Subject: Drone soccer balls for our league halls

Hello,

We run drone soccer leagues in our own halls, and our own staff repair the balls. We need a new one: a small radio-controlled quadcopter fixed inside an open, ball-shaped cage. We expect to take 3,000 a year.

The class rules ask for a ball 400 mm across, within 20 mm, with no opening larger than 150 square centimetres. Our league allows 1,200 g ready to fly. Some leagues that we visit allow only 1,100 g, and we would like to enter those too.

We already own the batteries and chargers. The packs are four-cell lithium polymer, 14.8 V and 2,600 mAh, with an XT60 plug. They measure 105 x 36 x 34 mm, weigh 285 g, and some are up to 2 mm longer. Changing one must not mean opening the cage. Our transmitters work at 2.4 GHz.

A pack should give 6 minutes of hover. For chases the ball needs bursts of thrust of three times its weight. It has to stand upright on a flat floor and take off from there.

The balls hit each other, the walls and the floor all day. A push of 100 N anywhere on the cage should neither leave it bent nor bring it into the propellers. The pack must stay in place in a 50 g hit. The halls are at 10 to 35 C and damp in summer.

Things will break, so our staff must be able to replace a damaged part of the cage between matches with hand tools, and keep the rest of it.

Players and spectators must see the team's colour, red or blue, from all round. Each pilot must also be able to pick out his own ball and see which way it faces.

Regards,
League operations

# The design

**What the hall asks for**

Size, openings and battery are fixed, so I start with weight and power. At 1.16 kg the ball weighs about 11.4 N, or 2.85 N a rotor. A knock is 100 N on the cage, and a 50 g hit on a 285 g pack gives 0.285 x 50 x 9.81 = 140 N. Damp halls mean moist nylon, if I use nylon: about 45 MPa at yield instead of 80 MPa dry.

**Rotors that fit the ball**

Four rotors lie near the ball's equator, where there is most width. With 127 mm propellers on a 113 mm radius, the motors are 160 mm apart and the discs clear each other by about 33 mm. The tips clear the cage by at least 16 mm.

Propellers of 152 mm would come within about 4 mm of the cage. Propellers of 102 mm would fit easily, but hover power rises as the diameter falls. At 127 mm the ideal power is 4 x 2.85 N x 9.7 m/s = 111 W. With an assumed 37% for propeller, motor and controller together, that is about 300 W. The pack holds 2.6 x 14.8 = 38.5 Wh, and 80% of it lasts 6.2 minutes. The smaller propellers would need about 375 W and give 4.9 minutes, so they lose.

Hover takes 20 A. Thrust goes with power to the two thirds, so the XT60's steady 60 A gives about 23 N. A burst of 120 A gives about 37 N, 3.2 times the weight. The flight controller limits the sum of the currents and allows such bursts for 3 s in any 30.

The motors are bought 2306 outrunners of 2,400 rpm per volt, which give 4 mN m per ampere. At 60 A in all, each makes 0.06 N m against 0.08 rated. In a burst it makes 0.12 against a peak of 0.18. Each runs on two 684 bearings and drives its propeller directly. The speed controller has 50 A a channel, above the motor's 45 A peak.

**A cage that comes apart**

Two half shells would need few joints, but one broken strut would scrap half a cage. I divide the ball into pentagons instead: a truncated icosahedron with a ring on each corner. Eleven identical panels and a base close it, and one mould makes all 33,000 panels a year. The corners are 79.3 mm apart, and the 45 mm rings leave about 34 mm of strut between them. The largest opening is a hexagon: 163 square centimetres less its rings and struts, about 130.

The seams are the hard part. A plain pin standing out of a stub would block a panel that meets its neighbours at several angles at once. So nothing stands out. The 6 mm stubs butt, and then an M3 x 20 set screw goes in through the ring and across the seam, 10 mm into each stub. A 1.5 mm hex driver reaches it from outside, because the stub's axis leaves the ring's plane at 11.6 degrees and passes the far side of the ring by 5.6 mm. A small window in each stub shows that the pin has crossed the seam. At that window about 18 mm2 of nylon is left, which at 100 MPa moist bears 1,800 N of pull. Glass-fibre tape covers the seam, and I count no strength on it.

The panels are white PA6-GF30. Plain PA6 would save about 40 g, but moist it is too soft: a push of 100 N beside a rotor would move it about 50 mm, against 16 mm of room. The mould opens along the panel's axis and would need slanting side cores for the bores, so these are drilled and tapped in a jig.

The base replaces the twelfth panel. It is a PA6 moulding with a standing ring 148 mm across and five sockets, each taking a stub over 16 mm. Cable ties hold the panels in. The ring's 126 mm opening passes the pack, which is 111 mm across its corners.

**Between motors and cage**

A moulded frame alone could carry the motors, but moist glass-filled nylon has about a third of the stiffness of glass-epoxy sheet, and the gyro shares that structure. A sheet alone could reach the cage, but would give no upright face for a ring of lights. I use both. A 3 mm G10 plate joins motors, boards and battery. A PA6-GF30 hoop frame spreads the load to five clamps on the lower panels' top struts.

An arm of the plate is 15 mm wide. Even without help from the frame, 14 N of thrust on 66 mm gives 924 / 22.5 = 41 MPa at its root. I estimate about 170 MPa there in a 50 g side hit, against some 340 MPa for G10; that is to be tested. G10 also doesn't screen the receiver's aerial as carbon sheet would.

The frame is hollow from below, with 1.5 mm roofs and 1.4 mm ribs. It is injection moulded from a central sprue, which is routed off. Plate and stack cover are routed from sheet, which at 3,000 a year needs no tool of its own.

**The pack underneath**

A pack above the boards would have to come in through the cage. Below, it goes up through the base ring. It hangs under a moulded tray on four 25 mm posts, held by a strap, with a rubber pad against sliding and a lip at each end. The lips stand about 107.5 mm apart, so a 107 mm pack fits as drawn.

If the strap pulls 140 N on the middle of the tray, with posts 90 mm apart, the 3 mm PA6-GF30 sees about 62 MPa beside its windows. A normal pack can slide about 1.2 mm from the middle before a lip stops it, which adds shock to an endways hit.

**Lights and leads**

An RGB strip faces outward over 342 degrees of the inner hoop and shows the team's colour. A round light on the stack and a bar light at the tail have colour switches. The tail light tells the pilot which ball is his and where its back is.

The motor leads run along the arms under sleeve, tape and tie. The battery leads are tied to the rear spoke, so that a pull on the plug spares the solder joints.

**Building and mending it**

The plate turns into the frame like a bayonet, with its arms under the motor seats. Motors, boards, lights, tray and propellers follow. Then one lower panel is clamped on, the base is pushed onto its stub, and the other four lower panels slide along their sockets. The upper panels go straight toward the ball's centre, each pinned before the next.

To change an upper panel, staff peel five tapes, back out five pins and lift it off. A lower panel has four seams, a clamp and a tie, and the two upper panels above it come off first.

**Check against the brief**

- Size: met across, with 400 mm over the rings and at most about 406 mm over the base's lobes. The height of 381 mm has only 1 mm to spare if the rules count it, so that is to be measured on moulded cages.
- Openings: met, about 130 square centimetres of the 150 allowed.
- Mass: adding up the pieces gives about 1,160 g. The longer leads and the fuse add an estimated 15 g, which makes about 1,175 g. That is only 25 g inside the 1,200 g limit, so it is to be weighed. The 1,100 g limit is missed with this pack. An 1,800 mAh pack, some 80 g lighter, should bring it to about 1,095 g, but the stronger struts and lobes would take it past 1,100 g again, so more must be saved elsewhere. Hover then takes about 275 W, and 80% of that pack's 1.8 x 14.8 = 26.6 Wh lasts only 4.6 minutes. Would the league accept such short flights there?
- Hover: to be tested. With an assumed efficiency, the calculation gives 6.2 minutes at 1,160 g without the lights. At 1,175 g hover takes about 306 W and the lights 6 W, which leaves 5.9 minutes, so the full 6 would draw 81% of the pack instead of 80%. If the stronger struts and lobes bring the ball to 1,200 g, that becomes 5.7 minutes and 84%.
- Burst thrust: to be tested; 3.2 times the weight by calculation.
- Pack change: met, through the 126 mm base ring, as even a 107 mm pack is only 113 mm across its corners.
- Pack fit: to be gauged on moulded trays. A 107 mm pack has only about 0.5 mm of play, so the lips must move apart if it binds.
- Standing and take-off: met. Pack and rotors are centred over the 148 mm ring, and 23 N of steady thrust lifts 11.5 N.
- 100 N on the cage: missed by calculation at the struts and the base's lobes, and to be tested elsewhere. Moist PA6-GF30 is about five times as stiff as moist plain PA6, so beside a rotor I estimate 50 / 5 = 10 mm of movement, against 16 mm of room. At a seam I estimate 1.3 N m on 19 mm3 of stub, 68 MPa. Moist plain PA6 yields at 45 MPa, while the glass-filled bears some 100 MPa. It is also more brittle, so the panels are to be tested for cracks, together with the base, which is plain PA6. On a 4.8 mm strut the same 1.3 N m meets only 10.5 mm3 and gives 124 MPa, so the struts must grow to about 5.4 mm, which adds some 13 g. On a lobe's tip, 100 N at 43 mm from the roots gives about 130 MPa in three sloping blades of 11 mm3 each, against 45, so the blades must be deeper and glass-filled. All this mass must come out of the 25 g to spare. Panels and propellers remain wear parts. A dead fall from more than about 0.3 to 0.4 m can also bend or crack struts. That stays open: what height of fall must a ball survive?
- Pack in a 50 g hit: to be tested. Tray and lips bear a steady 140 N by calculation, but the slide against the lips adds shock, which I estimate at 80 MPa in a lip and 200 MPa in the posts. Sideways only the strap and the pad hold the pack.
- Repair: met for hand tools. Between matches it is missed for the base: its five sockets point different ways, so most of the panels must come off first. The sockets must open upward and close with cable ties, so that the base drops straight off; their hold is to be tested. For a panel the time is to be tested, as each pin takes 20 turns to clear its seam. So is whether a propeller passes through an opening; if not, a panel comes off first.
- Colours: to be tested, above all at the nose, where the strip has an 18 degree gap.
- Own ball and heading: to be tested. The tail light faces only backward, so if the top light doesn't do from ahead, the nose needs a light too.
- Climate and radio: to be tested. I count on moist nylon, but not yet on how warm motors and boards get at 35 C, and the 2.4 GHz receiver must speak the transmitters' protocol.

There is no fuse, and pulling the plug is the only isolation. Staff must do that before they reach inside. The plug sits inside the cage, so longer leads, held clear of the propellers, must bring it to the base ring, to be pulled from outside. Whether the packs' own leads reach that far is to be checked. The red lead needs a fuse that outlasts the 120 A bursts. Both needs are missed until I have worked out how the base can hold the plug and still drop off, and the fuse's rating and mount.

Not yet in the model that follows:

- holding up its release: plug, fuse, base sockets, stronger struts and lobes, and the height of fall to survive
- not holding it up: the 1,100 g question

design.py (build123d, millimetres) builds the pieces and their assembly, and ends with product, the parts list, where each made piece names the folder of its shop programs. Its other words: bodies: what moves as one, the first standing still; joins: how the copies of a body hold; joints: a tree, each at 0 in the pose drawn; flexible: thin and springy; cables: drawn only; order: each copy with the way it comes from, and how far; show: about six seconds of the product at work; in_place: wound, tied or threaded where it sits; yearly: how many are made in a year; spec: the ratings, loads, sizes and flows of such a product; turn: leaves its place by turning; drives: what moves each axis; balances: it walks, flies, swims or balances. Part 1 of 2:

FILE: design.py
"""Drone soccer ball, 400 mm class: a quadcopter clamped inside a lattice of rings."""

from functools import cache
from math import asin, atan, cos, degrees, hypot, radians, sin, sqrt, tan

from build123d import *


DRAFT, SHUT_OFF = 1, 4  # on walls, and where a mould's halves shut on each other
DRILL_POINT = tan(radians(90 - 118 / 2))
M3_CLEAR, M3_MOULDED, M3_PITCH = 3.2, 3.4, 0.5
ON_FLOOR = (Align.CENTER, Align.CENTER, Align.MIN)

# Cage: a ring on each corner of a truncated icosahedron; a panel is one pentagon
NODE_R = 196.5
CENTRE_Z = 187
RING_R, RING_D = 20, 5
STRUT_D = 4.8
GROOVE_R, RING_GROOVE, GROOVE_STOP = 1.5, 1.1, 16
STRUT_GROOVE = 0.3  # shallow, as the struts bend most
STUB_D, BLEND_R = 6, 3
PIN_D, PIN_L, PIN_CHAMFER = 3, 20, 0.35  # a threaded pin, ISO 4026 M3, screwed half into each stub of a seam
PIN_KEY, PIN_KEY_DEPTH = 1.5, 2
THREAD_L, LEAD_IN = PIN_L / 2 + 1, 0.5
BORE_D = 3.1  # pin and driver come in through the ring once the stubs are butted
PEEP_AT, PEEP_L, PEEP_W, NICK_AT = 3, 2.4, 2, 10
SPRUE_D = 3.5
WRAP_L, TAPE_T = 28, 0.3
SIDES = 5
FIFTH = 360 / SIDES
EDGE = 4 * NODE_R / sqrt(58 + 18 * sqrt(5))
EDGE_HALF = degrees(asin(EDGE / 2 / NODE_R))
NODE_TILT = degrees(asin(EDGE / 2 / sin(radians(FIFTH / 2)) / NODE_R))
STUB_TILT = NODE_TILT + EDGE_HALF
STRUT_TILT = degrees(atan(tan(radians(NODE_TILT)) * cos(radians(FIFTH / 2))))
BAR_R = NODE_R * cos(radians(EDGE_HALF)) + RING_R * sin(radians(EDGE_HALF))
STUB_L = EDGE / 2 - RING_R * cos(radians(EDGE_HALF))
STUB_BACK = STUB_L + STUB_D / 2

# Base: standing ring, five sockets and the lobed surround
FOOT_R, FOOT_W, FOOT_WAIST, FOOT_WALL = 68.5, 11, 2, 2.4
SOCKET_D, SOCKET_BORE, SOCKET_L = 9.5, 6.2, 16
SOCKET_DEPTH = 15.95  # the stub seats in the drill's cone
BLADE_T, BLADE_UP, BLADE_DOWN = 1.8, 2.5, 5
BAND_R, LOBE_R, LOBE_ROOT, LOBE_TIP = 99, 142, 13.5, 4.2
TIE_W, TIE_T, TIE_R = 2.5, 1, 100
SOCKET_R = BAR_R * sin(radians(STUB_TILT))
SOCKET_Z = CENTRE_Z - BAR_R * cos(radians(STUB_TILT))

# Hoop frame: x to the nose, z = 0 at the clamped struts
NOSE = 54
CLAMPED_DIP = 90 - 2 * STUB_TILT - STRUT_TILT
STRUT_U = BAR_R * cos(radians(CLAMPED_DIP))
FRAME_Z = CENTRE_Z - BAR_R * sin(radians(CLAMPED_DIP))
SKIN, RIB, BOLTED_T = 1.5, 1.4, 2  # roofs and ribs of the channels; motor seats and clamp pads
DECK, KEEL = 3, -6
HOOP_R, HOOP_W = 189.5, 5
LED_HOOP_R, LED_HOOP_W = 159, 1.9
SKIRT_Z, SKIRT_NOTCH = -15, 16
MOTOR_R, SEAT_D, SEAT_Z, BED_PLAY = 113, 35, 12, 0.3
ARMS = (45, 135, 225, 315)
EXTENSION_FROM, EXTENSION_W, SLOT_AT, SLOT_L, SLOT_W = MOTOR_R - 22, 20, 150, 30, 7
SLOPE_FROM, SLOPE_TO = 131, 170
WIDE_SPOKE = [(30, 8), (48, 8), (54, 3.5), (74, 3.5), (80, 8), (140, 8), (148, 4)]
SLIM_SPOKE = [(30, 8), (47, 8), (60, 3)]
CRANK_FROM, CRANK_TO, NECK_Z = 64, 76, 1
PAD_U, PAD_W, PAD_CORNER, PAD_ANGLE = 172, 34, 6, 5.3
CLAMP_SLIT, CLAMP_W, CLAMP_WALL = 0.3, 18, 1.6
CLAMP_SCREWS = [(180.3, -8), (180.3, 8)]
DIMPLE_U, DIMPLE_L, DIMPLE_W, DIMPLE_DEPTH = 185.5, 12, 4, 0.8
TAIL_U, TAIL_W, TAIL_BLEND, TAIL_HOLE = 166, 34, 8, (-175, 11)
TAB_U, TAB_W, TAB_H, TAB_T, TAB_CORNER = 170, 24, 18, 2, 6

# Centre plate, tray and pack
PLATE_T, PLATE_R, ARM_W, ARM_END_D = 3, 47, 15, 30
PLATE_TOP = SEAT_Z - BOLTED_T
PLATE_Z = PLATE_TOP - PLATE_T
SPOKE_SCREW_R = 37
EAR_X, EAR_Y, EAR_R = 45, 20, 5.5
OVAL_AT, OVAL_L, OVAL_W = 37.5, 12, 9.5
MOTOR_CIRCLE, MOTOR_SLOT, MOTOR_RELIEF = 16, 1.5, 8  # motor face "16 x 16": four M3, opposite holes 16 apart; the slots also take "16 x 19"
STACK_PITCH, SMALL_STACK_PITCH = 30.5, 20  # board stacks: four M3 on 30.5 x 30.5, and on 20 x 20
POST_D, POST_L = 5, 25
TRAY_T, TRAY_W = 3, 36  # in a landing the pack hangs on the middle of the tray
STOP_H, STOP_W, STOP_T, STOP_PLAY = 8, 28, 2.2, 1.2  # a lip at each end of the tray stops the pack in a hit; a pack 2 mm over length goes between them
GUIDE_H, GUIDE_T, TRAY_WINDOW = 2, 1.5, (26, 22, 16)  # ribs that keep the strap in the middle; a window's place, length and width
TRAY_Z = PLATE_Z - POST_L - TRAY_T
GRIP_L, GRIP_W, GRIP_T, GRIP_CORNER = 76, 28, 2, 3
PACK_L, PACK_W, PACK_H = 105, 36, 34
PACK_Z = TRAY_Z - GRIP_T - PACK_H
STRAP_W, STRAP_T = 20, 1.2

# Motor, size 2306, from its mounting face, and 5 inch propeller
MOTOR_D, MOTOR_H, FLANGE_T = 29, 19, 3.5
BEARING_BORE, BEARING_D, BEARING_W = 4, 9, 4  # 684
BEARING_Z = (2.5, 10.5)
TUBE_D, TUBE_H = 11, BEARING_Z[1] + BEARING_W
STATOR_D, STATOR_H, STATOR_Z, TEETH = 23, 6, 7, 12
AIR_GAP, MAGNET_T, POLES = 0.2, 1.7, 14
YOKE_Z, YOKE_TOP = 5.5, 14
SHAFT_D, SHAFT_TOP = 5, 33  # propeller shaft M5 x 0.8
PROP_D, HUB_D, HUB_H = 127, 13, 7
BLADE = [(5, 8, 35, 2.4), (12, 11, 32, 1.9), (22, 15, 26, 1.5), (35, 17, 21, 1.2), (48, 15, 17, 1), (57, 11, 15, 0.8), (PROP_D / 2, 4, 14, 0.6)]  # radius, chord, pitch angle, thickness

# Board stack and lights
BOARD_T, GROMMET_H, GROMMET_D, BOARD_HOLE = 1.6, 6, 6, 4
NUT_H, SPACER_H = 2.4, 4
ESC_L, ESC_W, FC_W = 46, 41, 37
ESC_MID = PLATE_TOP + NUT_H + GROMMET_H / 2
FC_MID = ESC_MID + GROMMET_H + SPACER_H
PHASE_PADS, POWER_PAD, SMALL_PAD = (3, 6.6, 10.2), (-21, 4.2), (-21.5, 9.5)
COVER_T, COVER_Z = 1.5, FC_MID + GROMMET_H / 2
FOAM_W, FOAM_T, FOAM_CORNER = 18, 2, 2
TOP_LIGHT_D, TOP_LIGHT_Z = 32, COVER_Z + COVER_T + FOAM_T
TOP_LIGHT_PADS = [(-13, 5.4), (-13, -5.4)]
TOP_LIGHT_HOLE, TOP_LIGHT_HOLE_R = 2.7, 7.3
REAR_LIGHT_W, REAR_LIGHT_H, REAR_LIGHT_SHIFT = 44, 15, 6  # the LEDs are centred on the tab, and the colour switch stands out to the right
REAR_LIGHT_PADS = [(18, 5.7), (18, -5.7)]
STRIP_W, STRIP_T, STRIP_Z, LED_STEP, STRIP_LEDS = 8, 0.4, -10.5, 6, 57  # cut at every third LED
LED_W, LED_H = 5, 1.6
STRIP_TIES = [a + quarter for quarter in (0, 90, 180, 270) for a in (27, 63)]  # at cut marks
CAP_D, CAP_L, CAP_U = 10, 16, 88
COLOUR_U, COLOUR_L, COLOUR_W, COLOUR_H, BUTTON_PITCH = 122, 38, 11, 4, 8
RECEIVER_U, RECEIVER_L, AERIAL_L = 108, 18, 31  # a quarter wave at 2.4 GHz
PIN_PITCH, HEADER_D, HEADER_L = 2.54, 0.8, 4.5
SERVO_PLUG_L, STRIP_PLUG_L, STACK_PLUG_L = 14, 6, 4.5
LEAD_D, POWER_D = 1.8, 4
ARM_TAPE_AT, ARM_TIE_AT, LEAD_TIE_AT = 72, 56, 58
SLEEVE_AT, SLEEVE_L, SLEEVE_T = 67, 30, 0.25
SLEEVE_W, SLEEVE_H = 3 * LEAD_D + 2 * SLEEVE_T + 0.1, LEAD_D + 2 * SLEEVE_T + 0.1


def polar(r, angle, z=0):
    return Vector(r * cos(radians(angle)), r * sin(radians(angle)), z)


def turned(*angles):
    return [Rot(0, 0, a) for a in angles]


def both_sides(half):
    """An outline from its (x, half width) stations."""
    return [(x, -w) for x, w in half] + half[::-1]


def corners(x, y):
    return [(i * x, j * y) for i, j in ((1, 1), (-1, 1), (-1, -1), (1, -1))]


def drafted(sketch, top, bottom, angle=DRAFT, neutral=None):
    """A prism of the sketch that narrows downward (upward at a negative angle)."""
    with BuildPart() as prism:
        extrude(Pos(0, 0, top) * sketch, top - bottom, dir=(0, 0, -1))
        sides = [f for f in prism.faces() if abs(f.normal_at().Z) < 0.5]
        draft(sides, Plane.XY.offset(top if neutral is None else neutral), -angle)
    return prism.part


# ---------------------------------------------------------------- cage

NODE = Rot(0, NODE_TILT, 0) * Pos(0, 0, NODE_R)
STUB_END = Rot(0, STUB_TILT, 0) * Pos(0, 0, BAR_R)  # x runs on into the next panel
STRUT_MID = Rot(0, 0, FIFTH / 2) * Pos(BAR_R * sin(radians(STRUT_TILT)), 0, BAR_R * cos(radians(STRUT_TILT)))
FIVE = turned(*(k * FIFTH for k in range(SIDES)))
CROWN = (NODE * Pos(-RING_R, 0, 0)).position + Vector(0, 0, RING_D / 2)


def groove(d, depth):
    """The section of the groove that a ring or strut has toward the inside of the ball."""
    with BuildSketch() as section:
        with Locations((0, depth - d / 2 - GROOVE_R)):
            Circle(GROOVE_R)
    return section.sketch


@cache
def panel_as_moulded():
    with BuildPart() as stub:  # it keeps its full size into the ring and ends in a dome, which walls the bore
        with BuildSketch(Plane.XZ):
            with BuildLine():
                Polyline((-STUB_BACK, 0), (0, 0), (0, -STUB_D / 2), (-STUB_L, -STUB_D / 2))
                RadiusArc((-STUB_L, -STUB_D / 2), (-STUB_BACK, 0), STUB_D / 2)
            make_face()
        revolve(axis=Axis.X)
    with BuildPart() as ring_groove:  # it runs out on either side of the stub
        revolve(Rot(0, 0, GROOVE_STOP) * (Plane.XZ * Pos(RING_R, 0) * groove(RING_D, RING_GROOVE)), revolution_arc=360 - 2 * GROOVE_STOP)
        fillet(ring_groove.edges().filter_by(GeomType.CIRCLE).filter_by(lambda e: e.is_closed), GROOVE_R - 0.1)
    with BuildSketch() as window:
        Rectangle(PEEP_L, PEEP_W)
    with BuildPart() as panel:
        with Locations(*[turn * NODE * Rot(0, 0, 180) for turn in FIVE]):
            Torus(RING_R, RING_D / 2)
        with Locations(*[turn * STRUT_MID * Rot(90, 0, 0) for turn in FIVE]):
            Cylinder(STRUT_D / 2, 2 * STUB_L)
        fillet(panel.edges(Select.NEW), BLEND_R)
        with Locations(*[turn * STUB_END for turn in FIVE]):
            add(stub.part)
        fillet(panel.edges(Select.NEW), BLEND_R - 1)
        for turn in FIVE:
            add(turn * NODE * ring_groove.part, mode=Mode.SUBTRACT)
            extrude(turn * STRUT_MID * (Plane.XZ * groove(STRUT_D, STRUT_GROOVE)), STUB_L, both=True, mode=Mode.SUBTRACT)
            # a window through which the pin is seen, and a nick behind it
            add(turn * Pos((STUB_END * Pos(-PEEP_AT, 0, 0)).position) * drafted(window.sketch, STUB_D, 0.85, 3, 0), mode=Mode.SUBTRACT)
            with Locations(turn * STUB_END * Pos(-NICK_AT, 0, STUB_D / 2 + GROOVE_R - STRUT_GROOVE) * Rot(90, 0, 0)):
                Cylinder(GROOVE_R, STUB_D, mode=Mode.SUBTRACT)
        with Locations(CROWN):  # the stump of the sprue
            Cylinder(SPRUE_D / 2, 1, align=(Align.CENTER, Align.CENTER, Align.MAX))
    return panel.part


def make_cage_panel():
    r, thread = BORE_D / 2, PIN_D / 2
    with BuildPart() as bore:
        with BuildSketch():
            Polygon((0, 0), (0, thread + LEAD_IN), (-LEAD_IN, thread), ((r - thread) * DRILL_POINT - THREAD_L, thread), (-THREAD_L, r), (-STUB_BACK - 1, r), (-STUB_BACK - 1, 0), align=None)
        revolve(axis=Axis.X)
    with BuildPart() as panel:
        add(panel_as_moulded())
        # the bores are drilled and tapped, as the mould has no slanting side cores
        with Locations(*[turn * STUB_END for turn in FIVE]):
            add(bore.part, mode=Mode.SUBTRACT)
    return panel.part


def make_cage_pin():
    """From the face with the socket."""
    with BuildPart() as pin:
        Cylinder(PIN_D / 2, PIN_L, align=(Align.CENTER, Align.CENTER, Align.MAX))
        chamfer(pin.edges().sort_by(Axis.Z)[0], PIN_CHAMFER)
        extrude(hexagon(PIN_KEY), -PIN_KEY_DEPTH, mode=Mode.SUBTRACT)
    return pin.part


def make_joint_wrap():
    with BuildPart() as wrap:
        Cylinder(STUB_D / 2 + TAPE_T, WRAP_L)
        Hole(STUB_D / 2 + 0.02)
    return wrap.part


SOCKET = Pos(SOCKET_R, 0, SOCKET_Z) * Rot(0, 90 - STUB_TILT, 0)  # z along the bore, from the stub's end


def base_cone(r):
    """Height of the cone in which the sockets and the surround lie."""
    return SOCKET_Z + (r - SOCKET_R) * tan(radians(STUB_TILT))


def blade_section(extra=0):
    """A thin upright wall, thickest at the cone."""
    half, up, down, lean = BLADE_T / 2 + extra, BLADE_UP + extra, BLADE_DOWN + extra, tan(radians(2 * DRAFT))
    with BuildSketch() as section:
        side = [(half - down * lean, -down), (half, 0), (half - up * lean, up)]
        Polygon(*side, *[(-x, z) for x, z in side[::-1]], align=None)
    return section.sketch


def straight_blade(start, end):
    """From one (radius, azimuth) on the cone to another."""
    a, b = (polar(r, azimuth, base_cone(r)) for r, azimuth in (start, end))
    along = Vector(b.X - a.X, b.Y - a.Y).normalized()
    with BuildPart() as wall:
        extrude(Plane(a, x_dir=Vector(0, 0, 1).cross(along), z_dir=along) * blade_section(), (b - a).length, dir=(b - a).normalized())
    return wall.part


def curved_blade(r, middle, half_angle):
    with BuildPart() as wall:
        revolve(Rot(0, 0, middle - half_angle) * (Plane.XZ * Pos(r, base_cone(r)) * blade_section()), revolution_arc=2 * half_angle)
    return wall.part


def knuckle(r, azimuth):
    """The round post at which two blades meet."""
    with BuildPart() as post:
        with BuildSketch(Plane.XZ):
            add(blade_section(0.3))
            split(bisect_by=Plane.YZ)
        revolve()
    return Pos(polar(r, azimuth, base_cone(r))) * post.part


def spoke_hollows():
    """What cores a spoke and its socket from below, and the eye for the tie between them."""
    def upright(r):
        return Plane((r, 0, base_cone(r)), x_dir=(0, 1, 0), z_dir=(1, 0, 0))

    with BuildPart() as channel:
        with BuildSketch(upright(FOOT_R + 0.5), upright(TIE_R - 4)):
            Polygon((-2.6, -8), (2.6, -8), (2.2, 2.4), (-2.2, 2.4), align=None)
        loft(ruled=True)
    with BuildPart() as slit:
        for plane, stretch in ((upright(TIE_R + 3), 1 / cos(radians(STUB_TILT))), (Plane(SOCKET * Pos(0, 0, SOCKET_L - 2.5) * Rot(0, 0, 90)), 1)):
            with BuildSketch(plane):
                Polygon((-1.6, -6 * stretch), (1.6, -6 * stretch), (1.3, 1.6 * stretch), (-1.3, 1.6 * stretch), align=None)
        loft(ruled=True)
    with BuildSketch() as eye:
        with Locations((TIE_R - 0.8, 0)):
            Rectangle(1.6, TIE_W + 0.5)
    return [channel.part, slit.part, drafted(eye.sketch, base_cone(TIE_R) + 6, base_cone(TIE_R) - 8, -DRAFT)]


def base_as_moulded():
    middle = FIFTH / 2
    with BuildPart() as spoke:
        with Locations(SOCKET * Pos(0, 0, SOCKET_L)):
            Cylinder(SOCKET_D / 2, SOCKET_L + (SOCKET_R - FOOT_R + 1) / cos(radians(STUB_TILT)), align=(Align.CENTER, Align.CENTER, Align.MAX))
        add(curved_blade(BAND_R, 0, middle - LOBE_ROOT))
    with BuildPart() as lobe:
        add([curved_blade(LOBE_R, middle, LOBE_TIP), straight_blade((FOOT_R + 3, middle), (LOBE_R, middle))])
        for side in (1, -1):
            root, tip = (BAND_R, middle + side * LOBE_ROOT), (LOBE_R, middle + side * LOBE_TIP)
            add([straight_blade(root, tip), knuckle(*root), knuckle(*tip)])
    with BuildPart() as base:
        with Locations((0, 0, FOOT_WAIST)):
            Torus(FOOT_R, FOOT_W / 2)
        with PolarLocations(0, SIDES):
            add(spoke.part)
            add(lobe.part)
        split(bisect_by=Plane.XY)
        with PolarLocations(0, SIDES):
            for hollow in spoke_hollows():
                add(hollow, mode=Mode.SUBTRACT)
        with BuildSketch(Plane.XZ):  # the ring is hollow from below
            with BuildLine():
                r = FOOT_W / 2 - FOOT_WALL
                Polyline((FOOT_R - r, FOOT_WAIST + 0.2), (FOOT_R - r - 0.2, -1), (FOOT_R + r + 0.2, -1), (FOOT_R + r, FOOT_WAIST + 0.2))
                ThreePointArc((FOOT_R + r, FOOT_WAIST + 0.2), (FOOT_R, FOOT_WAIST + r), (FOOT_R - r, FOOT_WAIST + 0.2))
            make_face()
        revolve(mode=Mode.SUBTRACT)
    return base.part


def make_base():
    r, floor = SOCKET_BORE / 2, SOCKET_L - SOCKET_DEPTH
    with BuildPart() as bore:
        with BuildSketch(Plane.XZ):
            Polygon((0, floor - r * tan(radians(31))), (r, floor), (r, SOCKET_L - 0.4), (r + 0.4, SOCKET_L), (0, SOCKET_L), align=None)
        revolve()
    with BuildPart() as base:
        add(base_as_moulded())
        with PolarLocations(0, SIDES):
            add(SOCKET * bore.part, mode=Mode.SUBTRACT)
    return base.part


def make_base_tie():
    """A loop round the panel's lowest ring and through the eye of the socket, in the socket's coordinates."""
    r, lean = SOCKET_D / 2, tan(radians(STUB_TILT))
    eye = (TIE_R - SOCKET_R) / cos(radians(STUB_TILT))
    end = STUB_L + RING_D / 2 + 0.1
    with BuildPart() as tie:
        with BuildSketch(Plane.XZ):
            inside = Polygon((r, eye - r * lean), (r, end - 2), (r - 2, end), (2 - r, end), (-r, end - 2), (-r, eye + r * lean), align=None, mode=Mode.PRIVATE)
            offset(inside, TIE_T)
            add(inside, mode=Mode.SUBTRACT)
        extrude(amount=TIE_W / 2, both=True)
        with Locations((-r - 2, 0, eye + r * lean + 1.5)):
            Box(3.6, 4.4, 4.4)
    return tie.part


# ---------------------------------------------------------------- hoop frame

@cache
def frame_heights():
    """The room between the frame's upper and lower faces: flat at the hoops, rising toward the plate."""
    with BuildPart() as extension:
        with BuildSketch(Plane.XZ):
            Polygon((90, PLATE_Z), (SLOPE_FROM, PLATE_Z), (LED_HOOP_R - 5, KEEL), (SLOPE_TO, KEEL), (SLOPE_TO, DECK), (SLOPE_FROM, SEAT_Z), (90, SEAT_Z), align=None)
        extrude(amount=EXTENSION_W, both=True)
    with BuildPart() as spoke:
        with BuildSketch(Plane.XZ):
            Polygon((28, NECK_Z), (CRANK_FROM, NECK_Z), (CRANK_TO, KEEL + 2), (140, KEEL + 2), (148, KEEL), (LED_HOOP_R, KEEL), (LED_HOOP_R, DECK), (CRANK_TO, DECK), (CRANK_FROM, PLATE_Z), (28, PLATE_Z), align=None)
        extrude(amount=12, both=True)
    with BuildPart() as room:
        with BuildSketch(Plane.XZ):  # the step in the outer face is the parting line
            Polygon((LED_HOOP_R - 4, KEEL), (HOOP_R + 3, KEEL), (HOOP_R + 3, -CLAMP_SLIT), (HOOP_R - 0.3, -CLAMP_SLIT), (HOOP_R - 0.5, DECK), (LED_HOOP_R - 4, DECK), align=None)
        revolve()
        with PolarLocations(0, 4, ARMS[0]):
            add(extension.part)
        with PolarLocations(0, 4):
            add(spoke.part)
    return room.part


def spoke_outline(stations):
    with BuildSketch() as outline:
        Polygon(*both_sides([*stations, (HOOP_R - 2, stations[-1][1])]), align=None)
        fillet([v for v in outline.vertices() if v.X < LED_HOOP_R], 3)
    return outline.sketch


def frame_plan():
    wide, slim = spoke_outline(WIDE_SPOKE), spoke_outline(SLIM_SPOKE)
    with BuildSketch() as extension:
        with Locations((MOTOR_R, 0)):
            Circle(SEAT_D / 2)
        Polygon(*both_sides([(EXTENSION_FROM, EXTENSION_W / 2), (HOOP_R - 2, EXTENSION_W / 2)]), align=None)
        fillet([v for v in extension.vertices() if MOTOR_R - 20 < v.X < SLOPE_FROM and abs(v.Y) < 11], 6)
        fillet(extension.vertices().group_by(Axis.X)[0], 2)
    with BuildSketch() as pad:
        Polygon(*both_sides([(PAD_U, PAD_W / 2), (HOOP_R - 2, PAD_W / 2)]), align=None)
        fillet(pad.vertices().group_by(Axis.X)[0], PAD_CORNER)
    with BuildSketch() as tail:
        Polygon(*both_sides([(TAIL_U, TAIL_W / 2), (HOOP_R - 2, TAIL_W / 2)]), align=None)
        fillet(tail.vertices().group_by(Axis.X)[0], 2)
    with BuildSketch() as plan:
        for r, width in ((HOOP_R, HOOP_W), (LED_HOOP_R, LED_HOOP_W)):
            Circle(r)
            Circle(r - width, mode=Mode.SUBTRACT)
        for outline, count, start in ((wide, 2, 0), (slim, 2, 90), (extension.sketch, 4, ARMS[0]), (pad.sketch, SIDES, 0), (tail.sketch, 1, 180)):
            with PolarLocations(0, count, start):
                add(outline)
        # the two rear pads grow into the extensions beside them
        with Locations(Rot(0, 0, 2 * FIFTH) * Pos(PAD_U, -PAD_W / 2), Rot(0, 0, 3 * FIFTH) * Pos(PAD_U, PAD_W / 2)):
            Rectangle(14, 16, align=(Align.MIN, Align.CENTER))
        crossings = (HOOP_R - HOOP_W, LED_HOOP_R, LED_HOOP_R - LED_HOOP_W)
        roots = [v for v in plan.vertices() if any(abs(hypot(v.X, v.Y) - r) < 0.01 for r in crossings)]
        tail_roots = [v for v in roots if v.X < -PAD_U]
        fillet([v for v in roots if v.X > -PAD_U], 3.2)
        fillet(plan.vertices().filter_by(lambda v: any(v.distance_to(root) < 0.01 for root in tail_roots)), TAIL_BLEND)
    return plan.sketch


def frame_channels():
    """What hollows the frame from below."""
    def pocket(stations, roof, line=0):
        with BuildSketch() as outline:
            Polygon(*both_sides(stations), align=None)
        return drafted(outline.sketch, SEAT_Z, KEEL - 1, -DRAFT, DECK) & Pos(0, 0, -roof) * Rot(0, 0, -line) * frame_heights()

    with BuildPart() as groove:
        with BuildSketch(Plane.XZ):
            with Locations((HOOP_R - HOOP_W / 2, KEEL - 1)):
                Trapezoid(HOOP_W - 2 * RIB + 0.3, DECK - SKIN - KEEL + 1, 90 - DRAFT, align=(Align.CENTER, Align.MIN))
        revolve(revolution_arc=FIFTH - 2 * PAD_ANGLE)
    inner, outer, hoop = LED_HOOP_R - LED_HOOP_W - 0.3, LED_HOOP_R, HOOP_R - HOOP_W - 0.5
    wide = [(u + RIB * (k == 0), w - RIB) for k, (u, w) in enumerate(WIDE_SPOKE)]
    slim = [(u + RIB * (k == 0), w - RIB) for k, (u, w) in enumerate(SLIM_SPOKE)]
    half = EXTENSION_W / 2 - RIB
    families = [
        ((0, 180), pocket([*wide, (inner, wide[-1][1])], SKIN)),
        ((0,), pocket([(outer, wide[-1][1]), (PAD_U, wide[-1][1])], SKIN)),
        ((180,), pocket([(outer, wide[-1][1]), (TAIL_U + RIB, wide[-1][1]), (TAIL_U + RIB, TAIL_W / 2 - RIB), (hoop, TAIL_W / 2 - RIB)], SKIN)),
        ((90, 270), pocket([*slim, (CRANK_FROM - 1, slim[-1][1])], SKIN)),
        ((90, 270), pocket([(CRANK_FROM + 1, slim[-1][1]), (inner, slim[-1][1])], 2 * SKIN)),
        ((90, 270), pocket([(outer, slim[-1][1]), (hoop, slim[-1][1])], 2 * SKIN)),
        (ARMS, pocket([(SLOPE_FROM - 0.5, half), (inner, half)], SKIN, ARMS[0])),
        (ARMS, pocket([(outer, half), (hoop, half)], SKIN, ARMS[0])),
        ([k * FIFTH for k in range(SIDES)], pocket([(PAD_U + 2, PAD_W / 2 - 5), (PAD_U + 5, PAD_W / 2 - 2), (HOOP_R - 2.5, PAD_W / 2 - 2)], DECK + CLAMP_SLIT + BOLTED_T)),
        ([k * FIFTH + PAD_ANGLE for k in range(SIDES)], groove.part),
    ]
    return [turn * cut for angles, cut in families for turn in turned(*angles)]


def clamp_outline(play):
    with BuildSketch() as outline:
        Polygon(*both_sides([(PAD_U + 2 + play, PAD_W / 2 - 2 - play), (STRUT_U + 6 if not play else HOOP_R - 0.5, PAD_W / 2 - 2 - play)]), align=None)
        fillet(outline.vertices().group_by(Axis.X)[0], PAD_CORNER - 2 - play)
    return outline.sketch


def frame_top_cuts():
    """What is sunk into the frame from above: clamp seats, slots, grooves and six shallow wells."""
    with BuildPart() as seat:
        add(drafted(clamp_outline(0), DECK + 1, -CLAMP_SLIT, neutral=0))
        with BuildSketch(Plane.XZ):  # the strut's bed, open the way its panel comes in
            with Locations(Pos(STRUT_U, 0) * Rot(0, 0, STUB_TILT)):
                Circle(STRUT_D / 2)
                Rectangle(6, STRUT_D, align=(Align.MIN, Align.CENTER))
        extrude(amount=CLAMP_W / 2 + 1, both=True)
    with BuildSketch() as slot:
        with Locations((SLOT_AT, 0)):
            SlotOverall(SLOT_L, SLOT_W)
    with BuildSketch() as groove:
        Polygon(*both_sides([(CRANK_FROM + 2, 1.2), (HOOP_R - HOOP_W - 1, 1.2)]), align=None)
    groove = (drafted(groove.sketch, SEAT_Z, DECK - SKIN - 1, neutral=DECK) - Pos(0, 0, -SKIN) * frame_heights()).solid()
    slot = drafted(slot.sketch, SEAT_Z + 1, DECK - 1, SHUT_OFF, PLATE_Z)
    wells = [polar(HOOP_R - 11, a) for a in ARMS] + [polar(LED_HOOP_R - LED_HOOP_W / 2, a) for a in (0, 180)]
    return ([turn * seat.part for turn in FIVE] + [turn * slot for turn in turned(*ARMS)] + [turn * groove for turn in turned(90, 270)]
            + [Pos(at + Vector(0, 0, DECK - 0.4)) * Solid.make_cylinder(2, 1) for at in wells])


def motor_face(width):
    """Four radial slots for a motor's screws, and the relief for the end of its shaft."""
    with BuildSketch() as face:
        Circle(MOTOR_RELIEF / 2)
        with PolarLocations((MOTOR_CIRCLE + MOTOR_SLOT) / 2, 4, 45):
            SlotCenterToCenter(MOTOR_SLOT, width)
    return face.sketch


def led_hoop_r(z):
    """The LED hoop's outer radius at a height."""
    return LED_HOOP_R - (DECK - z) * tan(radians(DRAFT))


@cache
def make_hoop_frame():
    with BuildPart() as lip:
        with BuildSketch(Plane.XZ):
            low = -STRUT_D / 2 - CLAMP_WALL
            Polygon((HOOP_R - 1.5, low), (STRUT_U + 1.5, low), (STRUT_U + 2.2, low + 1), (STRUT_U + 2.25, 0), (HOOP_R - 1.5, 0), align=None)
        extrude(amount=CLAMP_W / 2, both=True)
    with BuildPart() as skirt:
        with BuildSketch(Plane.XZ):
            inside = 2 * LED_HOOP_R - LED_HOOP_W
            Polygon((inside - led_hoop_r(SKIRT_Z), SKIRT_Z), (led_hoop_r(SKIRT_Z), SKIRT_Z), (led_hoop_r(KEEL), KEEL), (inside - led_hoop_r(KEEL), KEEL), align=None)
        revolve(revolution_arc=45 - SKIRT_NOTCH)
    with BuildPart() as arm_bed:
        # one flank is open, so that the plate turns in like a bayonet
        with BuildSketch(Plane.XY.offset(PLATE_TOP)):
            Circle(MOTOR_R + ARM_END_D / 2 + BED_PLAY)
            Polygon(*[(80, -25), (135, -25), (135, 0), (MOTOR_R, 0), (MOTOR_R, ARM_W / 2 + BED_PLAY), (80, ARM_W / 2 + BED_PLAY)], align=None, mode=Mode.INTERSECT)
            with Locations((MOTOR_R, 0)):
                Circle(ARM_END_D / 2 + BED_PLAY)
            with Locations((MOTOR_R - 15, ARM_W / 2)):
                Circle(2)
        extrude(amount=-PLATE_T - 2)
        extrude(Pos(MOTOR_R, 0, SEAT_Z) * motor_face(M3_MOULDED), BOLTED_T + 1, both=True)
    with BuildPart() as tab:
        with BuildSketch(Plane.YZ.offset(-TAB_U)):
            with Locations((0, DECK)):
                Trapezoid(TAB_W, TAB_H, 90 - DRAFT, align=(Align.CENTER, Align.MIN))
        extrude(amount=TAB_T / 2, both=True)
        draft(tab.faces().filter_by(Axis.X), Plane.XY.offset(DECK), DRAFT / 2)
        fillet(tab.edges().group_by(Axis.Z)[-1].filter_by(Axis.X), TAB_CORNER)
    with BuildPart() as frame:
        add(drafted(frame_plan(), SEAT_Z + 1, KEEL - 1, neutral=DECK))
        add(frame_heights(), mode=Mode.INTERSECT)
        add(frame_channels(), mode=Mode.SUBTRACT)
        with PolarLocations(0, SIDES):
            add(lip.part)
        with PolarLocations(0, 8, (SKIRT_NOTCH - 45) / 2):
            add(skirt.part)
        add(tab.part)
        add(frame_top_cuts(), mode=Mode.SUBTRACT)
        with PolarLocations(0, 4, ARMS[0]):
            add(arm_bed.part, mode=Mode.SUBTRACT)
        with BuildSketch(Plane.XY.offset(PLATE_Z)):
            with PolarLocations(SPOKE_SCREW_R, 4):
                Circle(M3_MOULDED / 2)
            with PolarLocations(59, 2):
                Rectangle(5, 2.8)
            with PolarLocations(0, SIDES), Locations(*CLAMP_SCREWS):
                Circle(M3_MOULDED / 2)
            with Locations(TAIL_HOLE):
                Circle(M3_MOULDED / 2)
        extrude(amount=KEEL - PLATE_Z, mode=Mode.SUBTRACT)
    return frame.part


def make_cage_clamp():
    """From the strut's axis; x outward."""
    outer = STRUT_D / 2 + CLAMP_WALL
    with BuildPart() as clamp:
        add(Pos(-STRUT_U, 0, 0) * drafted(clamp_outline(0.3), DECK, 0, -DRAFT, 0))
        with BuildSketch(Plane.XZ):
            Circle(outer)
            Rectangle(2 * outer, outer, align=(Align.CENTER, Align.MIN), mode=Mode.INTERSECT)
            Polygon((-6, 0), (0, 0), (0, DECK), (-6, DECK), align=None)
        extrude(amount=CLAMP_W / 2, both=True)
        Cylinder(STRUT_D / 2, CLAMP_W, rotation=(90, 0, 0), mode=Mode.SUBTRACT)
        with Locations((PAD_U + 4 - STRUT_U, 0, -CLAMP_SLIT)):  # the heel on which the clamp rocks onto the strut
            Box(2, PAD_W - 12, CLAMP_SLIT, align=ON_FLOOR)
        with Locations(*[(u - STRUT_U, v, DECK) for u, v in CLAMP_SCREWS]):
            Hole(M3_MOULDED / 2)
        with BuildSketch(Plane.XY.offset(DECK)):
            with Locations((DIMPLE_U - STRUT_U, 0)):
                SlotOverall(DIMPLE_L, DIMPLE_W, rotation=90)
        extrude(amount=-DIMPLE_DEPTH, mode=Mode.SUBTRACT)
    return clamp.part


# ---------------------------------------------------------------- plates

def make_centre_plate():
    with BuildPart() as plate:
        with BuildSketch() as outline:
            Circle(PLATE_R)
            with PolarLocations(MOTOR_R / 2, 4, ARMS[0]):
                Rectangle(MOTOR_R, ARM_W)
            with PolarLocations(MOTOR_R, 4, ARMS[0]):
                Circle(ARM_END_D / 2)
            with Locations(*corners(EAR_X, EAR_Y)):
                Circle(EAR_R)
            roots = [v for v in outline.vertices() if abs(hypot(v.X, v.Y) - PLATE_R) < 0.01 and min(abs(v.X), abs(v.Y)) > 1]
            necks = [v for v in outline.vertices() if abs(abs(abs(v.X) - abs(v.Y)) - ARM_W / sqrt(2)) < 0.01 and hypot(v.X, v.Y) > 2 * PLATE_R]
            fillet(roots + necks, 2)
            with PolarLocations(OVAL_AT, 4, ARMS[0]):
                SlotOverall(OVAL_L, OVAL_W, mode=Mode.SUBTRACT)
            with PolarLocations(30, 2):
                SlotOverall(16, 3, rotation=90, mode=Mode.SUBTRACT)
            with PolarLocations(23, 2, 90):
                SlotOverall(STRAP_W + 2, 3, rotation=90, mode=Mode.SUBTRACT)
            with PolarLocations(MOTOR_R, 4, ARMS[0]):
                add(motor_face(M3_CLEAR), mode=Mode.SUBTRACT)
        extrude(amount=PLATE_T)
        with Locations(*corners(STACK_PITCH / 2, STACK_PITCH / 2), *corners(EAR_X, EAR_Y), *PolarLocations(SPOKE_SCREW_R, 4).locations):
            Hole(M3_CLEAR / 2, 2 * PLATE_T)
    return plate.part


def make_stack_cover():
    with BuildSketch() as vents:
        with GridLocations(0, 10, 1, 2):
            Polygon((6, 0), (0, 0.9), (-6, 0), (0, -0.9), align=None)
        with PolarLocations(0, 2):
            Polygon((3, 0), (8.5, -1), (8.5, 1), align=None)
        offset(amount=1.4)
    with BuildPart() as cover:
        with BuildSketch() as outline:
            Rectangle(26, 26)
            with PolarLocations(0, 2, 45, 180):
                SlotCenterToCenter(STACK_PITCH * sqrt(2), 7)
            fillet([v for v in outline.vertices() if max(abs(v.X), abs(v.Y)) < 13.1], 4)
            add(vents.sketch, mode=Mode.SUBTRACT)
        extrude(amount=COVER_T)
        for pitch in (STACK_PITCH, SMALL_STACK_PITCH):
            with GridLocations(pitch, pitch, 2, 2):
                Hole(M3_CLEAR / 2, 2 * COVER_T)
    return cover.part


def make_battery_tray():
    end, lean = PACK_L / 2 + STOP_PLAY, STOP_H * tan(radians(DRAFT))
    with BuildPart() as stop:
        with BuildSketch(Plane.XZ):
            Polygon((end - 1, 0), (end, -1), (end + lean, 1 - STOP_H), (end + lean + 0.8, -STOP_H), (end + STOP_T - lean, -STOP_H), (end + STOP_T, 0), align=None)
        extrude(amount=STOP_W / 2, both=True)
        draft(stop.faces().filter_by(Axis.Y), Plane.XY, -2 * DRAFT)
    with BuildPart() as tray:
        with BuildSketch() as outline:
            Rectangle(2 * (end + STOP_T), TRAY_W)
            with Locations(*corners(EAR_X, EAR_Y)):
                Circle(EAR_R)
            fillet([v for v in outline.vertices() if abs(v.Y) < TRAY_W / 2 + 0.1], 2)
            with PolarLocations(TRAY_WINDOW[0], 2):
                RectangleRounded(*TRAY_WINDOW[1:], 4, mode=Mode.SUBTRACT)
        extrude(amount=TRAY_T)
        with PolarLocations(0, 2):
            add(stop.part)
        with Locations((0, 0, TRAY_T)), PolarLocations(STRAP_W / 2 + GUIDE_T, 2):
            Box(GUIDE_T, TRAY_W - 4, GUIDE_H, align=ON_FLOOR)
        with Locations(*corners(EAR_X, EAR_Y)):
            Hole(M3_MOULDED / 2, 2 * TRAY_T)
    return tray.part


def slab(length, width, thickness, corner):
    with BuildPart() as piece:
        with BuildSketch():
            RectangleRounded(length, width, corner)
        extrude(amount=thickness)
    return piece.part


def make_tray_pad():
    return slab(GRIP_L, GRIP_W, GRIP_T, GRIP_CORNER)


def make_light_pad():
    return slab(FOAM_W, FOAM_W, FOAM_T, FOAM_CORNER)


def make_top_light():
    with BuildPart() as board:
        Cylinder(TOP_LIGHT_D / 2, BOARD_T, align=ON_FLOOR)
        with PolarLocations(TOP_LIGHT_HOLE_R, 4, 45):
            Hole(TOP_LIGHT_HOLE / 2, 2 * BOARD_T)
    return board.part


def make_rear_light():
    return slab(REAR_LIGHT_W, REAR_LIGHT_H, BOARD_T, 1)


# ---------------------------------------------------------------- bought: motor and propeller

MOTOR_BOLTS = corners(MOTOR_CIRCLE / sqrt(8), MOTOR_CIRCLE / sqrt(8))


def tube(outer, bore, length, z=0):
    with BuildPart() as ring:
        with BuildSketch(Plane.XY.offset(z)):
            Circle(outer / 2)
            Circle(bore / 2, mode=Mode.SUBTRACT)
        extrude(amount=length)
    return ring.part


def make_motor_base():
    """The leads leave toward -x."""
    with BuildPart() as base:
        with BuildSketch():
            Circle(MOTOR_CIRCLE / 2 + 1)
            with PolarLocations(0, 2, 45, 180):
                SlotCenterToCenter(MOTOR_CIRCLE, 7)
            Rectangle(MOTOR_D / 2 - 1, 6, align=(Align.MAX, Align.CENTER))
        extrude(amount=FLANGE_T)
        Cylinder(TUBE_D / 2, TUBE_H, align=ON_FLOOR)
        add([Solid.make_cylinder(BEARING_D / 2, BEARING_Z[0] + BEARING_W), Solid.make_cylinder(BEARING_D / 2, BEARING_W, Plane.XY.offset(BEARING_Z[1]))], mode=Mode.SUBTRACT)
        Hole(BEARING_D / 2 - 0.5, TUBE_H)
        with Locations(*MOTOR_BOLTS):
            Hole(1.5, FLANGE_T)
    return base.part


@cache
def make_motor_stator():
    with BuildPart() as stator:
        with BuildSketch(Plane.XY.offset(STATOR_Z)):
            Circle(STATOR_D / 2)
            Circle(STATOR_D / 2 - 0.8, mode=Mode.SUBTRACT)
            with PolarLocations(STATOR_D / 2, TEETH, 180 / TEETH):
                Rectangle(3, 1.4, mode=Mode.SUBTRACT)
            with PolarLocations(8.5, TEETH):
                Rectangle(5, 1.8)
            Circle(TUBE_D / 2 + 1.5)
            Circle(TUBE_D / 2, mode=Mode.SUBTRACT)
        extrude(amount=STATOR_H)
    return stator.part


def make_motor_winding():
    with BuildPart() as coil:
        with BuildSketch(Plane.YZ.offset(TUBE_D / 2 + 1.7)):
            with Locations((0, STATOR_Z + STATOR_H / 2)):
                RectangleRounded(3.6, STATOR_H + 3, 1.4)
                Rectangle(1.8, STATOR_H, mode=Mode.SUBTRACT)
        extrude(amount=3.3)
    with BuildPart() as winding:
        add(tube(17, 15, 0.8, STATOR_Z - 1.2))
        with PolarLocations(0, TEETH):
            add(coil.part)
    return winding.part


def make_bearing_outer_ring():
    return tube(BEARING_D, 5.6, BEARING_W)


def make_bearing_inner_ring():
    return tube(5.6, BEARING_BORE, BEARING_W)


MAGNET_R = STATOR_D / 2 + AIR_GAP


def make_motor_yoke():
    return tube(MOTOR_D, 2 * (MAGNET_R + MAGNET_T), YOKE_TOP - YOKE_Z, YOKE_Z)


def make_motor_magnet():
    with BuildPart() as magnet:
        with BuildSketch(Plane.XZ):
            with Locations((MAGNET_R + MAGNET_T / 2, STATOR_Z + STATOR_H / 2)):
                Rectangle(MAGNET_T, STATOR_H + 1)
        revolve(revolution_arc=0.8 * 360 / POLES)
    return magnet.part


def make_motor_bell():
    r = MOTOR_D / 2
    with BuildPart() as bell:
        with BuildSketch(Plane.XZ):
            Polygon((SHAFT_D / 2, TUBE_H + 0.5), (4.5, TUBE_H + 0.5), (5.5, MOTOR_H - 2.3), (r - 3, MOTOR_H - 2.5), (r - 1.3, YOKE_TOP + 1), (r - 1.3, YOKE_TOP), (r, YOKE_TOP),
                    (r, YOKE_TOP + 2), (r - 2.2, MOTOR_H - 1), (6, MOTOR_H - 0.6), (5.5, MOTOR_H), (SHAFT_D / 2, MOTOR_H), align=None)
        revolve()
        with BuildSketch(Plane.XY.offset(YOKE_TOP + 0.5)) as vents:
            with PolarLocations(0, 6):
                Polygon((6, -1.8), (12.4, -3.4), (12.4, 3.4), (6, 1.8), align=None)
            with PolarLocations(0, 6, 30):
                Polygon((8.6, 0), (12.8, -2.2), (12.8, 2.2), align=None)
            fillet(vents.vertices(), 0.6)
        extrude(amount=5, mode=Mode.SUBTRACT)
    return bell.part


def make_motor_shaft():
    with BuildPart() as shaft:
        with BuildSketch(Plane.XZ):
            Polygon((0, BEARING_Z[0] + 5), (1.25, BEARING_Z[0] + 5), (1.25, BEARING_Z[0]), (BEARING_BORE / 2, BEARING_Z[0]), (BEARING_BORE / 2, TUBE_H), (SHAFT_D / 2, TUBE_H),
                    (SHAFT_D / 2, SHAFT_TOP - 0.5), (SHAFT_D / 2 - 0.5, SHAFT_TOP), (1, SHAFT_TOP), (1, SHAFT_TOP - 6), (0, SHAFT_TOP - 6), align=None)
        revolve()
    return shaft.part


def make_shaft_screw():
    with BuildPart() as screw:
        with BuildSketch(Plane.XZ):
            z = BEARING_Z[0]
            Polygon((0, z - 1.6), (2.7, z - 1.6), (2.7, z), (1.25, z), (1.25, z + 4), (0, z + 4), align=None)
        revolve()
    return screw.part


@cache
def propeller(hand):
    """Three blades; hand 1 lifts when it turns anticlockwise, seen from above."""
    with BuildPart() as wing:
        for r, chord, pitch, thick in BLADE:
            sweep_back = 3 * (r / PROP_D * 2) ** 4
            with BuildSketch(Plane.YZ.offset(r) * Pos(-hand * sweep_back, HUB_H / 2 - 0.3) * Rot(0, 0, hand * pitch)):
                with BuildLine():
                    ThreePointArc((-chord / 2, 0), (0, 0.8 * thick), (chord / 2, 0))
                    ThreePointArc((chord / 2, 0), (0, -0.2 * thick), (-chord / 2, 0))
                make_face()
        loft()
    with BuildPart() as prop:
        Cylinder(HUB_D / 2, HUB_H, align=ON_FLOOR)
        with PolarLocations(0, 3):
            add(wing.part)
        Hole(SHAFT_D / 2 + 0.05, HUB_H)
    return prop.part


def make_propeller_ccw():
    return propeller(1)


def make_propeller_cw():
    return propeller(-1)


# ---------------------------------------------------------------- bought: electrics; a board's origin is in its middle plane

def stack_board(length, width):
    with BuildPart() as board:
        with BuildSketch() as outline:
            Rectangle(length, width)
            chamfer(outline.vertices(), 2)
            with GridLocations(STACK_PITCH, STACK_PITCH, 2, 2):
                Circle(BOARD_HOLE / 2, mode=Mode.SUBTRACT)
        extrude(amount=BOARD_T / 2, both=True)
    return board.part


def chips(side, *parts):
    """Packages (x, y, length, width, height) on the top (1) or underside (-1) of a board."""
    return [Pos(x - l / 2, y - w / 2, side * (BOARD_T + h) / 2 - h / 2) * Solid.make_box(l, w, h) for x, y, l, w, h in parts]


def make_speed_controller():
    with BuildPart() as esc:
        add(stack_board(ESC_L, ESC_W))
        add(chips(1, *[(x, y, 4, 5, 1) for x in (-10, -5, 0, 5, 10) for y in (-9, -3, 3, 9)]))  # transistors
        add(chips(-1, *[(x, y, 5, 5, 1) for x, y in corners(6, 8)], *[(x, y, 4, 4, 1) for x, y in corners(6, 15)], (-18, 0, 3.2, 6.4, 1)))  # processors, gate drivers, shunt
        add(chips(1, *[(x, y, 2.6, 4, 0.3) for pad in PHASE_PADS for x, y in corners(pad, ESC_W / 2 - 2)], *[(POWER_PAD[0], j * POWER_PAD[1], 4, 5, 0.3) for j in (1, -1)]))
        add(chips(1, *[(SMALL_PAD[0], j * SMALL_PAD[1], 2.4, 2.4, 0.3) for j in (1, -1)], *[(ESC_L / 2 - 2, PIN_PITCH * (k - 3.5), 1.6, 1.6, 0.1) for k in range(8)]))
    return esc.part


def make_controller_shield():
    with BuildPart() as shield:
        with BuildSketch(Plane.XY.offset(BOARD_T / 2 + 1)):
            RectangleRounded(23, 30, 1.5)
            RectangleRounded(30, 12, 1)
            with GridLocations(30, 18, 2, 2):
                Rectangle(7.5, 4.5)
        extrude(amount=0.6)
    return shield.part


def make_stack_socket():
    """Eight ways at 1 mm, mouth toward +x."""
    with BuildPart() as socket:
        Box(4.3, 10, 2.9, align=ON_FLOOR)
        with Locations((1, 0, 1.45)):
            Box(3, 8.6, 1.7, mode=Mode.SUBTRACT)
    return socket.part

def make_stack_plug():
    """In the socket's coordinates."""
    with BuildPart() as plug:
        with Locations((-0.5, 0, 1.45)):
            Box(STACK_PLUG_L, 8.6, 1.7, align=(Align.MIN, Align.CENTER, Align.CENTER))
        with Locations((STACK_PLUG_L - 1, 0, 1.45)):
            Box(1, 10, 2.6)
    return plug.part


def make_flight_controller():
    with BuildPart() as fc:
        add(stack_board(FC_W, FC_W))
        add(chips(1, (0, 2, 10, 10, 1.4), (-1, -7, 3, 3, 0.9), (8, -7, 3.2, 2.5, 0.9), (-9, 3, 4, 6, 1)))  # processor, gyro, crystal, log memory
        add(chips(-1, (-6, 8, 4, 4, 2), (0, 8, 3, 3, 1), (7, 7, 2, 3.2, 1.6), (0, -4, 9, 5, 1)))  # 5 V converter
        add(chips(1, *[(x, FC_W / 2 - 1.5, 1.4, 2, 0.1) for x in range(-10, 11, 2)], *[(1.5 - FC_W / 2, y, 2, 1.4, 0.1) for y in range(-10, 11, 2)]))
    return fc.part


def make_usb_socket():
    """USB micro-B, mouth toward -y."""
    with BuildPart() as socket:
        Box(7.5, 5, 2.4, align=ON_FLOOR)
        with Locations((0, -1, 1.2)):
            Box(6.9, 4, 1.8, mode=Mode.SUBTRACT)
    return socket.part


def make_grommet():
    with BuildPart() as grommet:
        with BuildSketch(Plane.XZ):
            half = [(BOARD_HOLE / 2, BOARD_T / 2), (GROMMET_D / 2, BOARD_T / 2), (GROMMET_D / 2, GROMMET_H / 2 - 0.4), (GROMMET_D / 2 - 0.4, GROMMET_H / 2), (M3_CLEAR / 2, GROMMET_H / 2)]
            Polygon(*half, *[(r, -z) for r, z in half[::-1]], align=None)
        revolve()
    return grommet.part


def make_stack_spacer():
    return tube(5.5, M3_CLEAR, SPACER_H)


def make_tray_post():
    return tube(POST_D, 3, POST_L)


def make_receiver():
    with BuildPart() as receiver:
        add(slab(RECEIVER_L, 11, 3, 1))
        with BuildSketch(Plane.YZ.offset(RECEIVER_L / 2)):
            with Locations((0, 1.5)):
                Circle(0.55)
        extrude(amount=AERIAL_L)
        add(Pos(-RECEIVER_L / 2, 0, 0.2) * pin_row(3))
    return receiver.part


def pin_row(ways):
    """Header pins at 2.54 mm, toward -x."""
    with BuildPart() as pins:
        with BuildSketch(Plane.YZ):
            with Locations((0, PIN_PITCH / 2)), GridLocations(PIN_PITCH, 0, ways, 1):
                Circle(HEADER_D / 2)
        extrude(amount=-HEADER_L)
    return pins.part


def flat_plug(ways, length):
    """A single row at 2.54 mm, from its mouth toward -x."""
    with BuildPart() as plug:
        Box(length, ways * PIN_PITCH, PIN_PITCH, align=(Align.MAX, Align.CENTER, Align.MIN))
        chamfer(plug.edges().filter_by(Axis.X).group_by(Axis.Z)[-1], 0.6)
        add(pin_row(ways), mode=Mode.SUBTRACT)
    return plug.part


def make_receiver_plug():
    return flat_plug(3, SERVO_PLUG_L)


def make_strip_plug():
    return flat_plug(4, STRIP_PLUG_L)


def make_colour_controller():
    """A sleeved board with three buttons; supply at +x, the strip's pins at -x."""
    with BuildPart() as controller:
        with BuildSketch():
            Polygon(*both_sides([(-COLOUR_L / 2, COLOUR_W / 2), (COLOUR_L / 2 - 7, COLOUR_W / 2), (COLOUR_L / 2 - 4, COLOUR_W / 4), (COLOUR_L / 2, COLOUR_W / 4)]), align=None)
        extrude(amount=COLOUR_H)
        fillet(controller.edges().group_by(Axis.Z)[-1], 1)
        with Locations((-2, 0, COLOUR_H)), GridLocations(BUTTON_PITCH, 0, 3, 1):
            Cylinder(2, 0.5, align=ON_FLOOR)
        add(Pos(-COLOUR_L / 2, 0, 0.3) * pin_row(4))
    return controller.part


def make_light_regulator():
    with BuildPart() as module:
        Box(10, 26, 14, align=ON_FLOOR)
        fillet(module.edges().filter_by(Axis.Z), 0.8)
    return module.part


def make_capacitor():
    with BuildPart() as can:
        Cylinder(CAP_D / 2, CAP_L)
        fillet(can.edges().filter_by(GeomType.CIRCLE), 0.6)
    return can.part


STRIP_R = led_hoop_r(STRIP_Z) + 0.04


def make_led_strip():
    with BuildPart() as strip:
        with BuildSketch(Plane.XZ):
            with Locations((STRIP_R + STRIP_T / 2, STRIP_Z)):
                Rectangle(STRIP_T, STRIP_W, rotation=-DRAFT)
        revolve(revolution_arc=STRIP_LEDS * LED_STEP)
        with Locations(*[Rot(0, 0, k * LED_STEP) * Pos(STRIP_R + STRIP_T, 0, STRIP_Z) for k in range(STRIP_LEDS) if k % 3]):  # resistors
            Box(0.7, 1.6, 3.2)
    return strip.part


def make_strip_led():
    with BuildPart() as led:
        Box(LED_W, LED_W, LED_H, align=ON_FLOOR)
        with Locations((0, 0, LED_H)):
            Hole(2, 0.2)
    return led.part


def make_pack():
    with BuildPart() as pack:
        Box(PACK_L, PACK_W, PACK_H, align=ON_FLOOR)
        fillet(pack.edges(), 3)
    return pack.part


def xt60_section(grow=0):
    """XT60: 15.6 x 8, keyed by two cut corners."""
    with BuildSketch() as section:
        Rectangle(15.6 + 2 * grow, 8 + 2 * grow)
        chamfer(section.vertices().group_by(Axis.X)[0], 2.5 + 0.6 * grow)
    return section.sketch


def make_power_plug():
    with BuildPart() as plug:
        extrude(xt60_section(), 15, dir=(0, 0, -1))
        extrude(Pos(0, 0, -15) * xt60_section(-0.8), 7.5, dir=(0, 0, 1), mode=Mode.SUBTRACT)
        with Locations((3.6, 0, -14), (-3.6, 0, -14)):
            Cylinder(1.75, 7, align=ON_FLOOR)
    return plug.part


def make_plug_boot():
    with BuildPart() as boot:
        extrude(xt60_section(), 8, dir=(0, 0, 1), taper=6)
    return boot.part


def make_pack_plug():
    with BuildPart() as plug:
        extrude(Pos(0, 0, -15) * xt60_section(), 7, dir=(0, 0, -1))
        extrude(Pos(0, 0, -15) * xt60_section(-0.85), 7.3, dir=(0, 0, 1))
        with Locations((3.6, 0, -14.5), (-3.6, 0, -14.5)):
            Cylinder(1.75, 7, align=ON_FLOOR, mode=Mode.SUBTRACT)
    return plug.part


def make_balance_plug():
    with BuildPart() as plug:
        Box(7.5, 14.8, 4)
        with Locations((-3.2, 0, 0)):
            Box(1.1, 16, 5)
    return plug.part


# ---------------------------------------------------------------- bought: strap, tape and ties

BUCKLE_Z = PACK_Z + 18


def make_strap():
    """Round tray and pack; the free end hangs down to the base."""
    top = TRAY_Z + TRAY_T
    with BuildPart() as strap:
        with BuildSketch(Plane.YZ):
            with Locations((0, (top + PACK_Z) / 2)):
                RectangleRounded(PACK_W + 2 * STRAP_T, top - PACK_Z + 2 * STRAP_T, STRAP_T + 0.01)
                Rectangle(PACK_W, top - PACK_Z, mode=Mode.SUBTRACT)
        extrude(amount=STRAP_W / 2, both=True)
        for x, y, drop, twist in [(0, 13, 0.5, 0), (-1, 14, 10, -22), (-1, 12, 30, -32), (0, 5, 52, -30), (3, -3, 73, -14)]:
            with BuildSketch(Pos(x, y, PACK_Z - drop) * Rot(0, 0, twist)):
                Rectangle(STRAP_W - 0.2, STRAP_T)
        loft()
        with BuildSketch(Plane.XZ.offset(PACK_W / 2 + STRAP_T / 2)):  # the buckle, sewn to the fixed end
            with Locations((0, BUCKLE_Z)):
                RectangleRounded(STRAP_W + 5, 16, 2)
                RectangleRounded(STRAP_W - 1, 10, 1, mode=Mode.SUBTRACT)
        extrude(amount=2.5)
    return strap.part


def binding(outline, thickness, width):
    """Tape or a tie, drawn tight round an outline in the y-z plane."""
    with BuildPart() as band:
        with BuildSketch(Plane.YZ):
            inside = Polygon(*both_sides(outline), align=None, rotation=90, mode=Mode.PRIVATE)
            offset(inside, thickness)
            add(inside, mode=Mode.SUBTRACT)
        extrude(amount=width / 2, both=True)
    return band.part


def make_lead_sleeve():
    with BuildPart() as sleeve:
        with BuildSketch(Plane.YZ):
            with Locations((0, SLEEVE_H / 2)):
                RectangleRounded(SLEEVE_W, SLEEVE_H, 1)
                RectangleRounded(SLEEVE_W - 2 * SLEEVE_T, SLEEVE_H - 2 * SLEEVE_T, 1 - SLEEVE_T, mode=Mode.SUBTRACT)
        extrude(amount=SLEEVE_L / 2, both=True)
    return sleeve.part


ARM_AND_LEADS = [(0, ARM_W / 2), (PLATE_T, ARM_W / 2), (PLATE_T + SLEEVE_H, SLEEVE_W / 2 - 0.6)]


def make_arm_tape():
    return binding(ARM_AND_LEADS, TAPE_T, 11)


def make_arm_tie():
    with BuildPart() as tie:
        add(binding(ARM_AND_LEADS, TIE_T, TIE_W))
        with Locations((0, ARM_W / 2 + 2.3, PLATE_T / 2)):
            Box(4.4, 3.6, 4.4)
    return tie.part


def make_lead_tie():
    """Binds the pack leads to the neck of the rear spoke, so that a pull on the plug spares their solder joints"""
    half = WIDE_SPOKE[2][1] + 0.1 + POWER_D
    with BuildPart() as tie:
        add(Pos(0, -POWER_D, 0) * binding([(NECK_Z, half), (PLATE_Z, half), (PLATE_Z + 1.5, half - 1)], TIE_T, TIE_W))
        with Locations((0, half - POWER_D + 2.3, (NECK_Z + PLATE_Z) / 2)):
            Box(4.4, 3.6, 4.4)
    return tie.part


def make_strip_tie():
    """Round the LED hoop and the strip, with its head inside."""
    low, inside = STRIP_Z - STRIP_W / 2 - 0.02, LED_HOOP_R - LED_HOOP_W - 0.02
    with BuildPart() as tie:
        with BuildSketch(Plane.XZ):
            loop = Polygon((inside, DECK), (inside, KEEL), (STRIP_R - 0.2, low), (STRIP_R + STRIP_T, low), (STRIP_R + STRIP_T + 0.08, KEEL), (LED_HOOP_R + 0.02, DECK), align=None, mode=Mode.PRIVATE)
            offset(loop, TIE_T)
            add(loop, mode=Mode.SUBTRACT)
        extrude(amount=TIE_W / 2, both=True)
        with Locations((inside - 1.4, 0, low + 1)):
            Box(3.6, 4.4, 4.4)
    return tie.part


def make_capacitor_tape():
    half = WIDE_SPOKE[4][1]
    round_top = [(DECK + CAP_D / 2 + 1.01 * CAP_D / 2 * sin(radians(a)), 1.01 * CAP_D / 2 * cos(radians(a))) for a in (22, 37, 52, 67, 82)]
    return binding([(KEEL + 2, half), (DECK, half), *round_top], TAPE_T, 11)


# ---------------------------------------------------------------- standard parts

def hexagon(across_flats):
    with BuildSketch() as key:
        RegularPolygon(across_flats / 2, 6, major_radius=False)
    return key.sketch


@cache
def button_screw(length):
    """ISO 7380 M3."""
    with BuildPart() as screw:
        with BuildSketch(Plane.XZ):
            with BuildLine():
                Polyline((1.2, 1.65), (0, 1.65), (0, -length), (1.15, -length), (1.5, 0.35 - length), (1.5, 0), (2.85, 0), (2.85, 0.25))
                ThreePointArc((2.85, 0.25), (2.15, 1.1), (1.2, 1.65))
            make_face()
        revolve()
        extrude(Pos(0, 0, 1.65) * hexagon(2), -1.1, mode=Mode.SUBTRACT)
    return screw.part


@cache
def nut(d, across_flats, height, collar=0):
    """ISO 4032; with a collar, a lock nut."""
    r = across_flats / 2
    with BuildPart() as piece:
        with BuildSketch(Plane.XZ):
            top = [(0.95 * r, height), (0.95 * r, height + collar / 2), (0.8 * r, height + collar)] if collar else []
            Polygon((d / 2, 0), (r - 0.02, 0), (1.2 * r, 0.15 * r), (1.2 * r, height - 0.15 * r), (r - 0.02, height), *top, (d / 2, height + collar), align=None)
        revolve()
        extrude(hexagon(across_flats), height + collar, mode=Mode.INTERSECT)
    return piece.part


def make_m3x8():
    return button_screw(8)
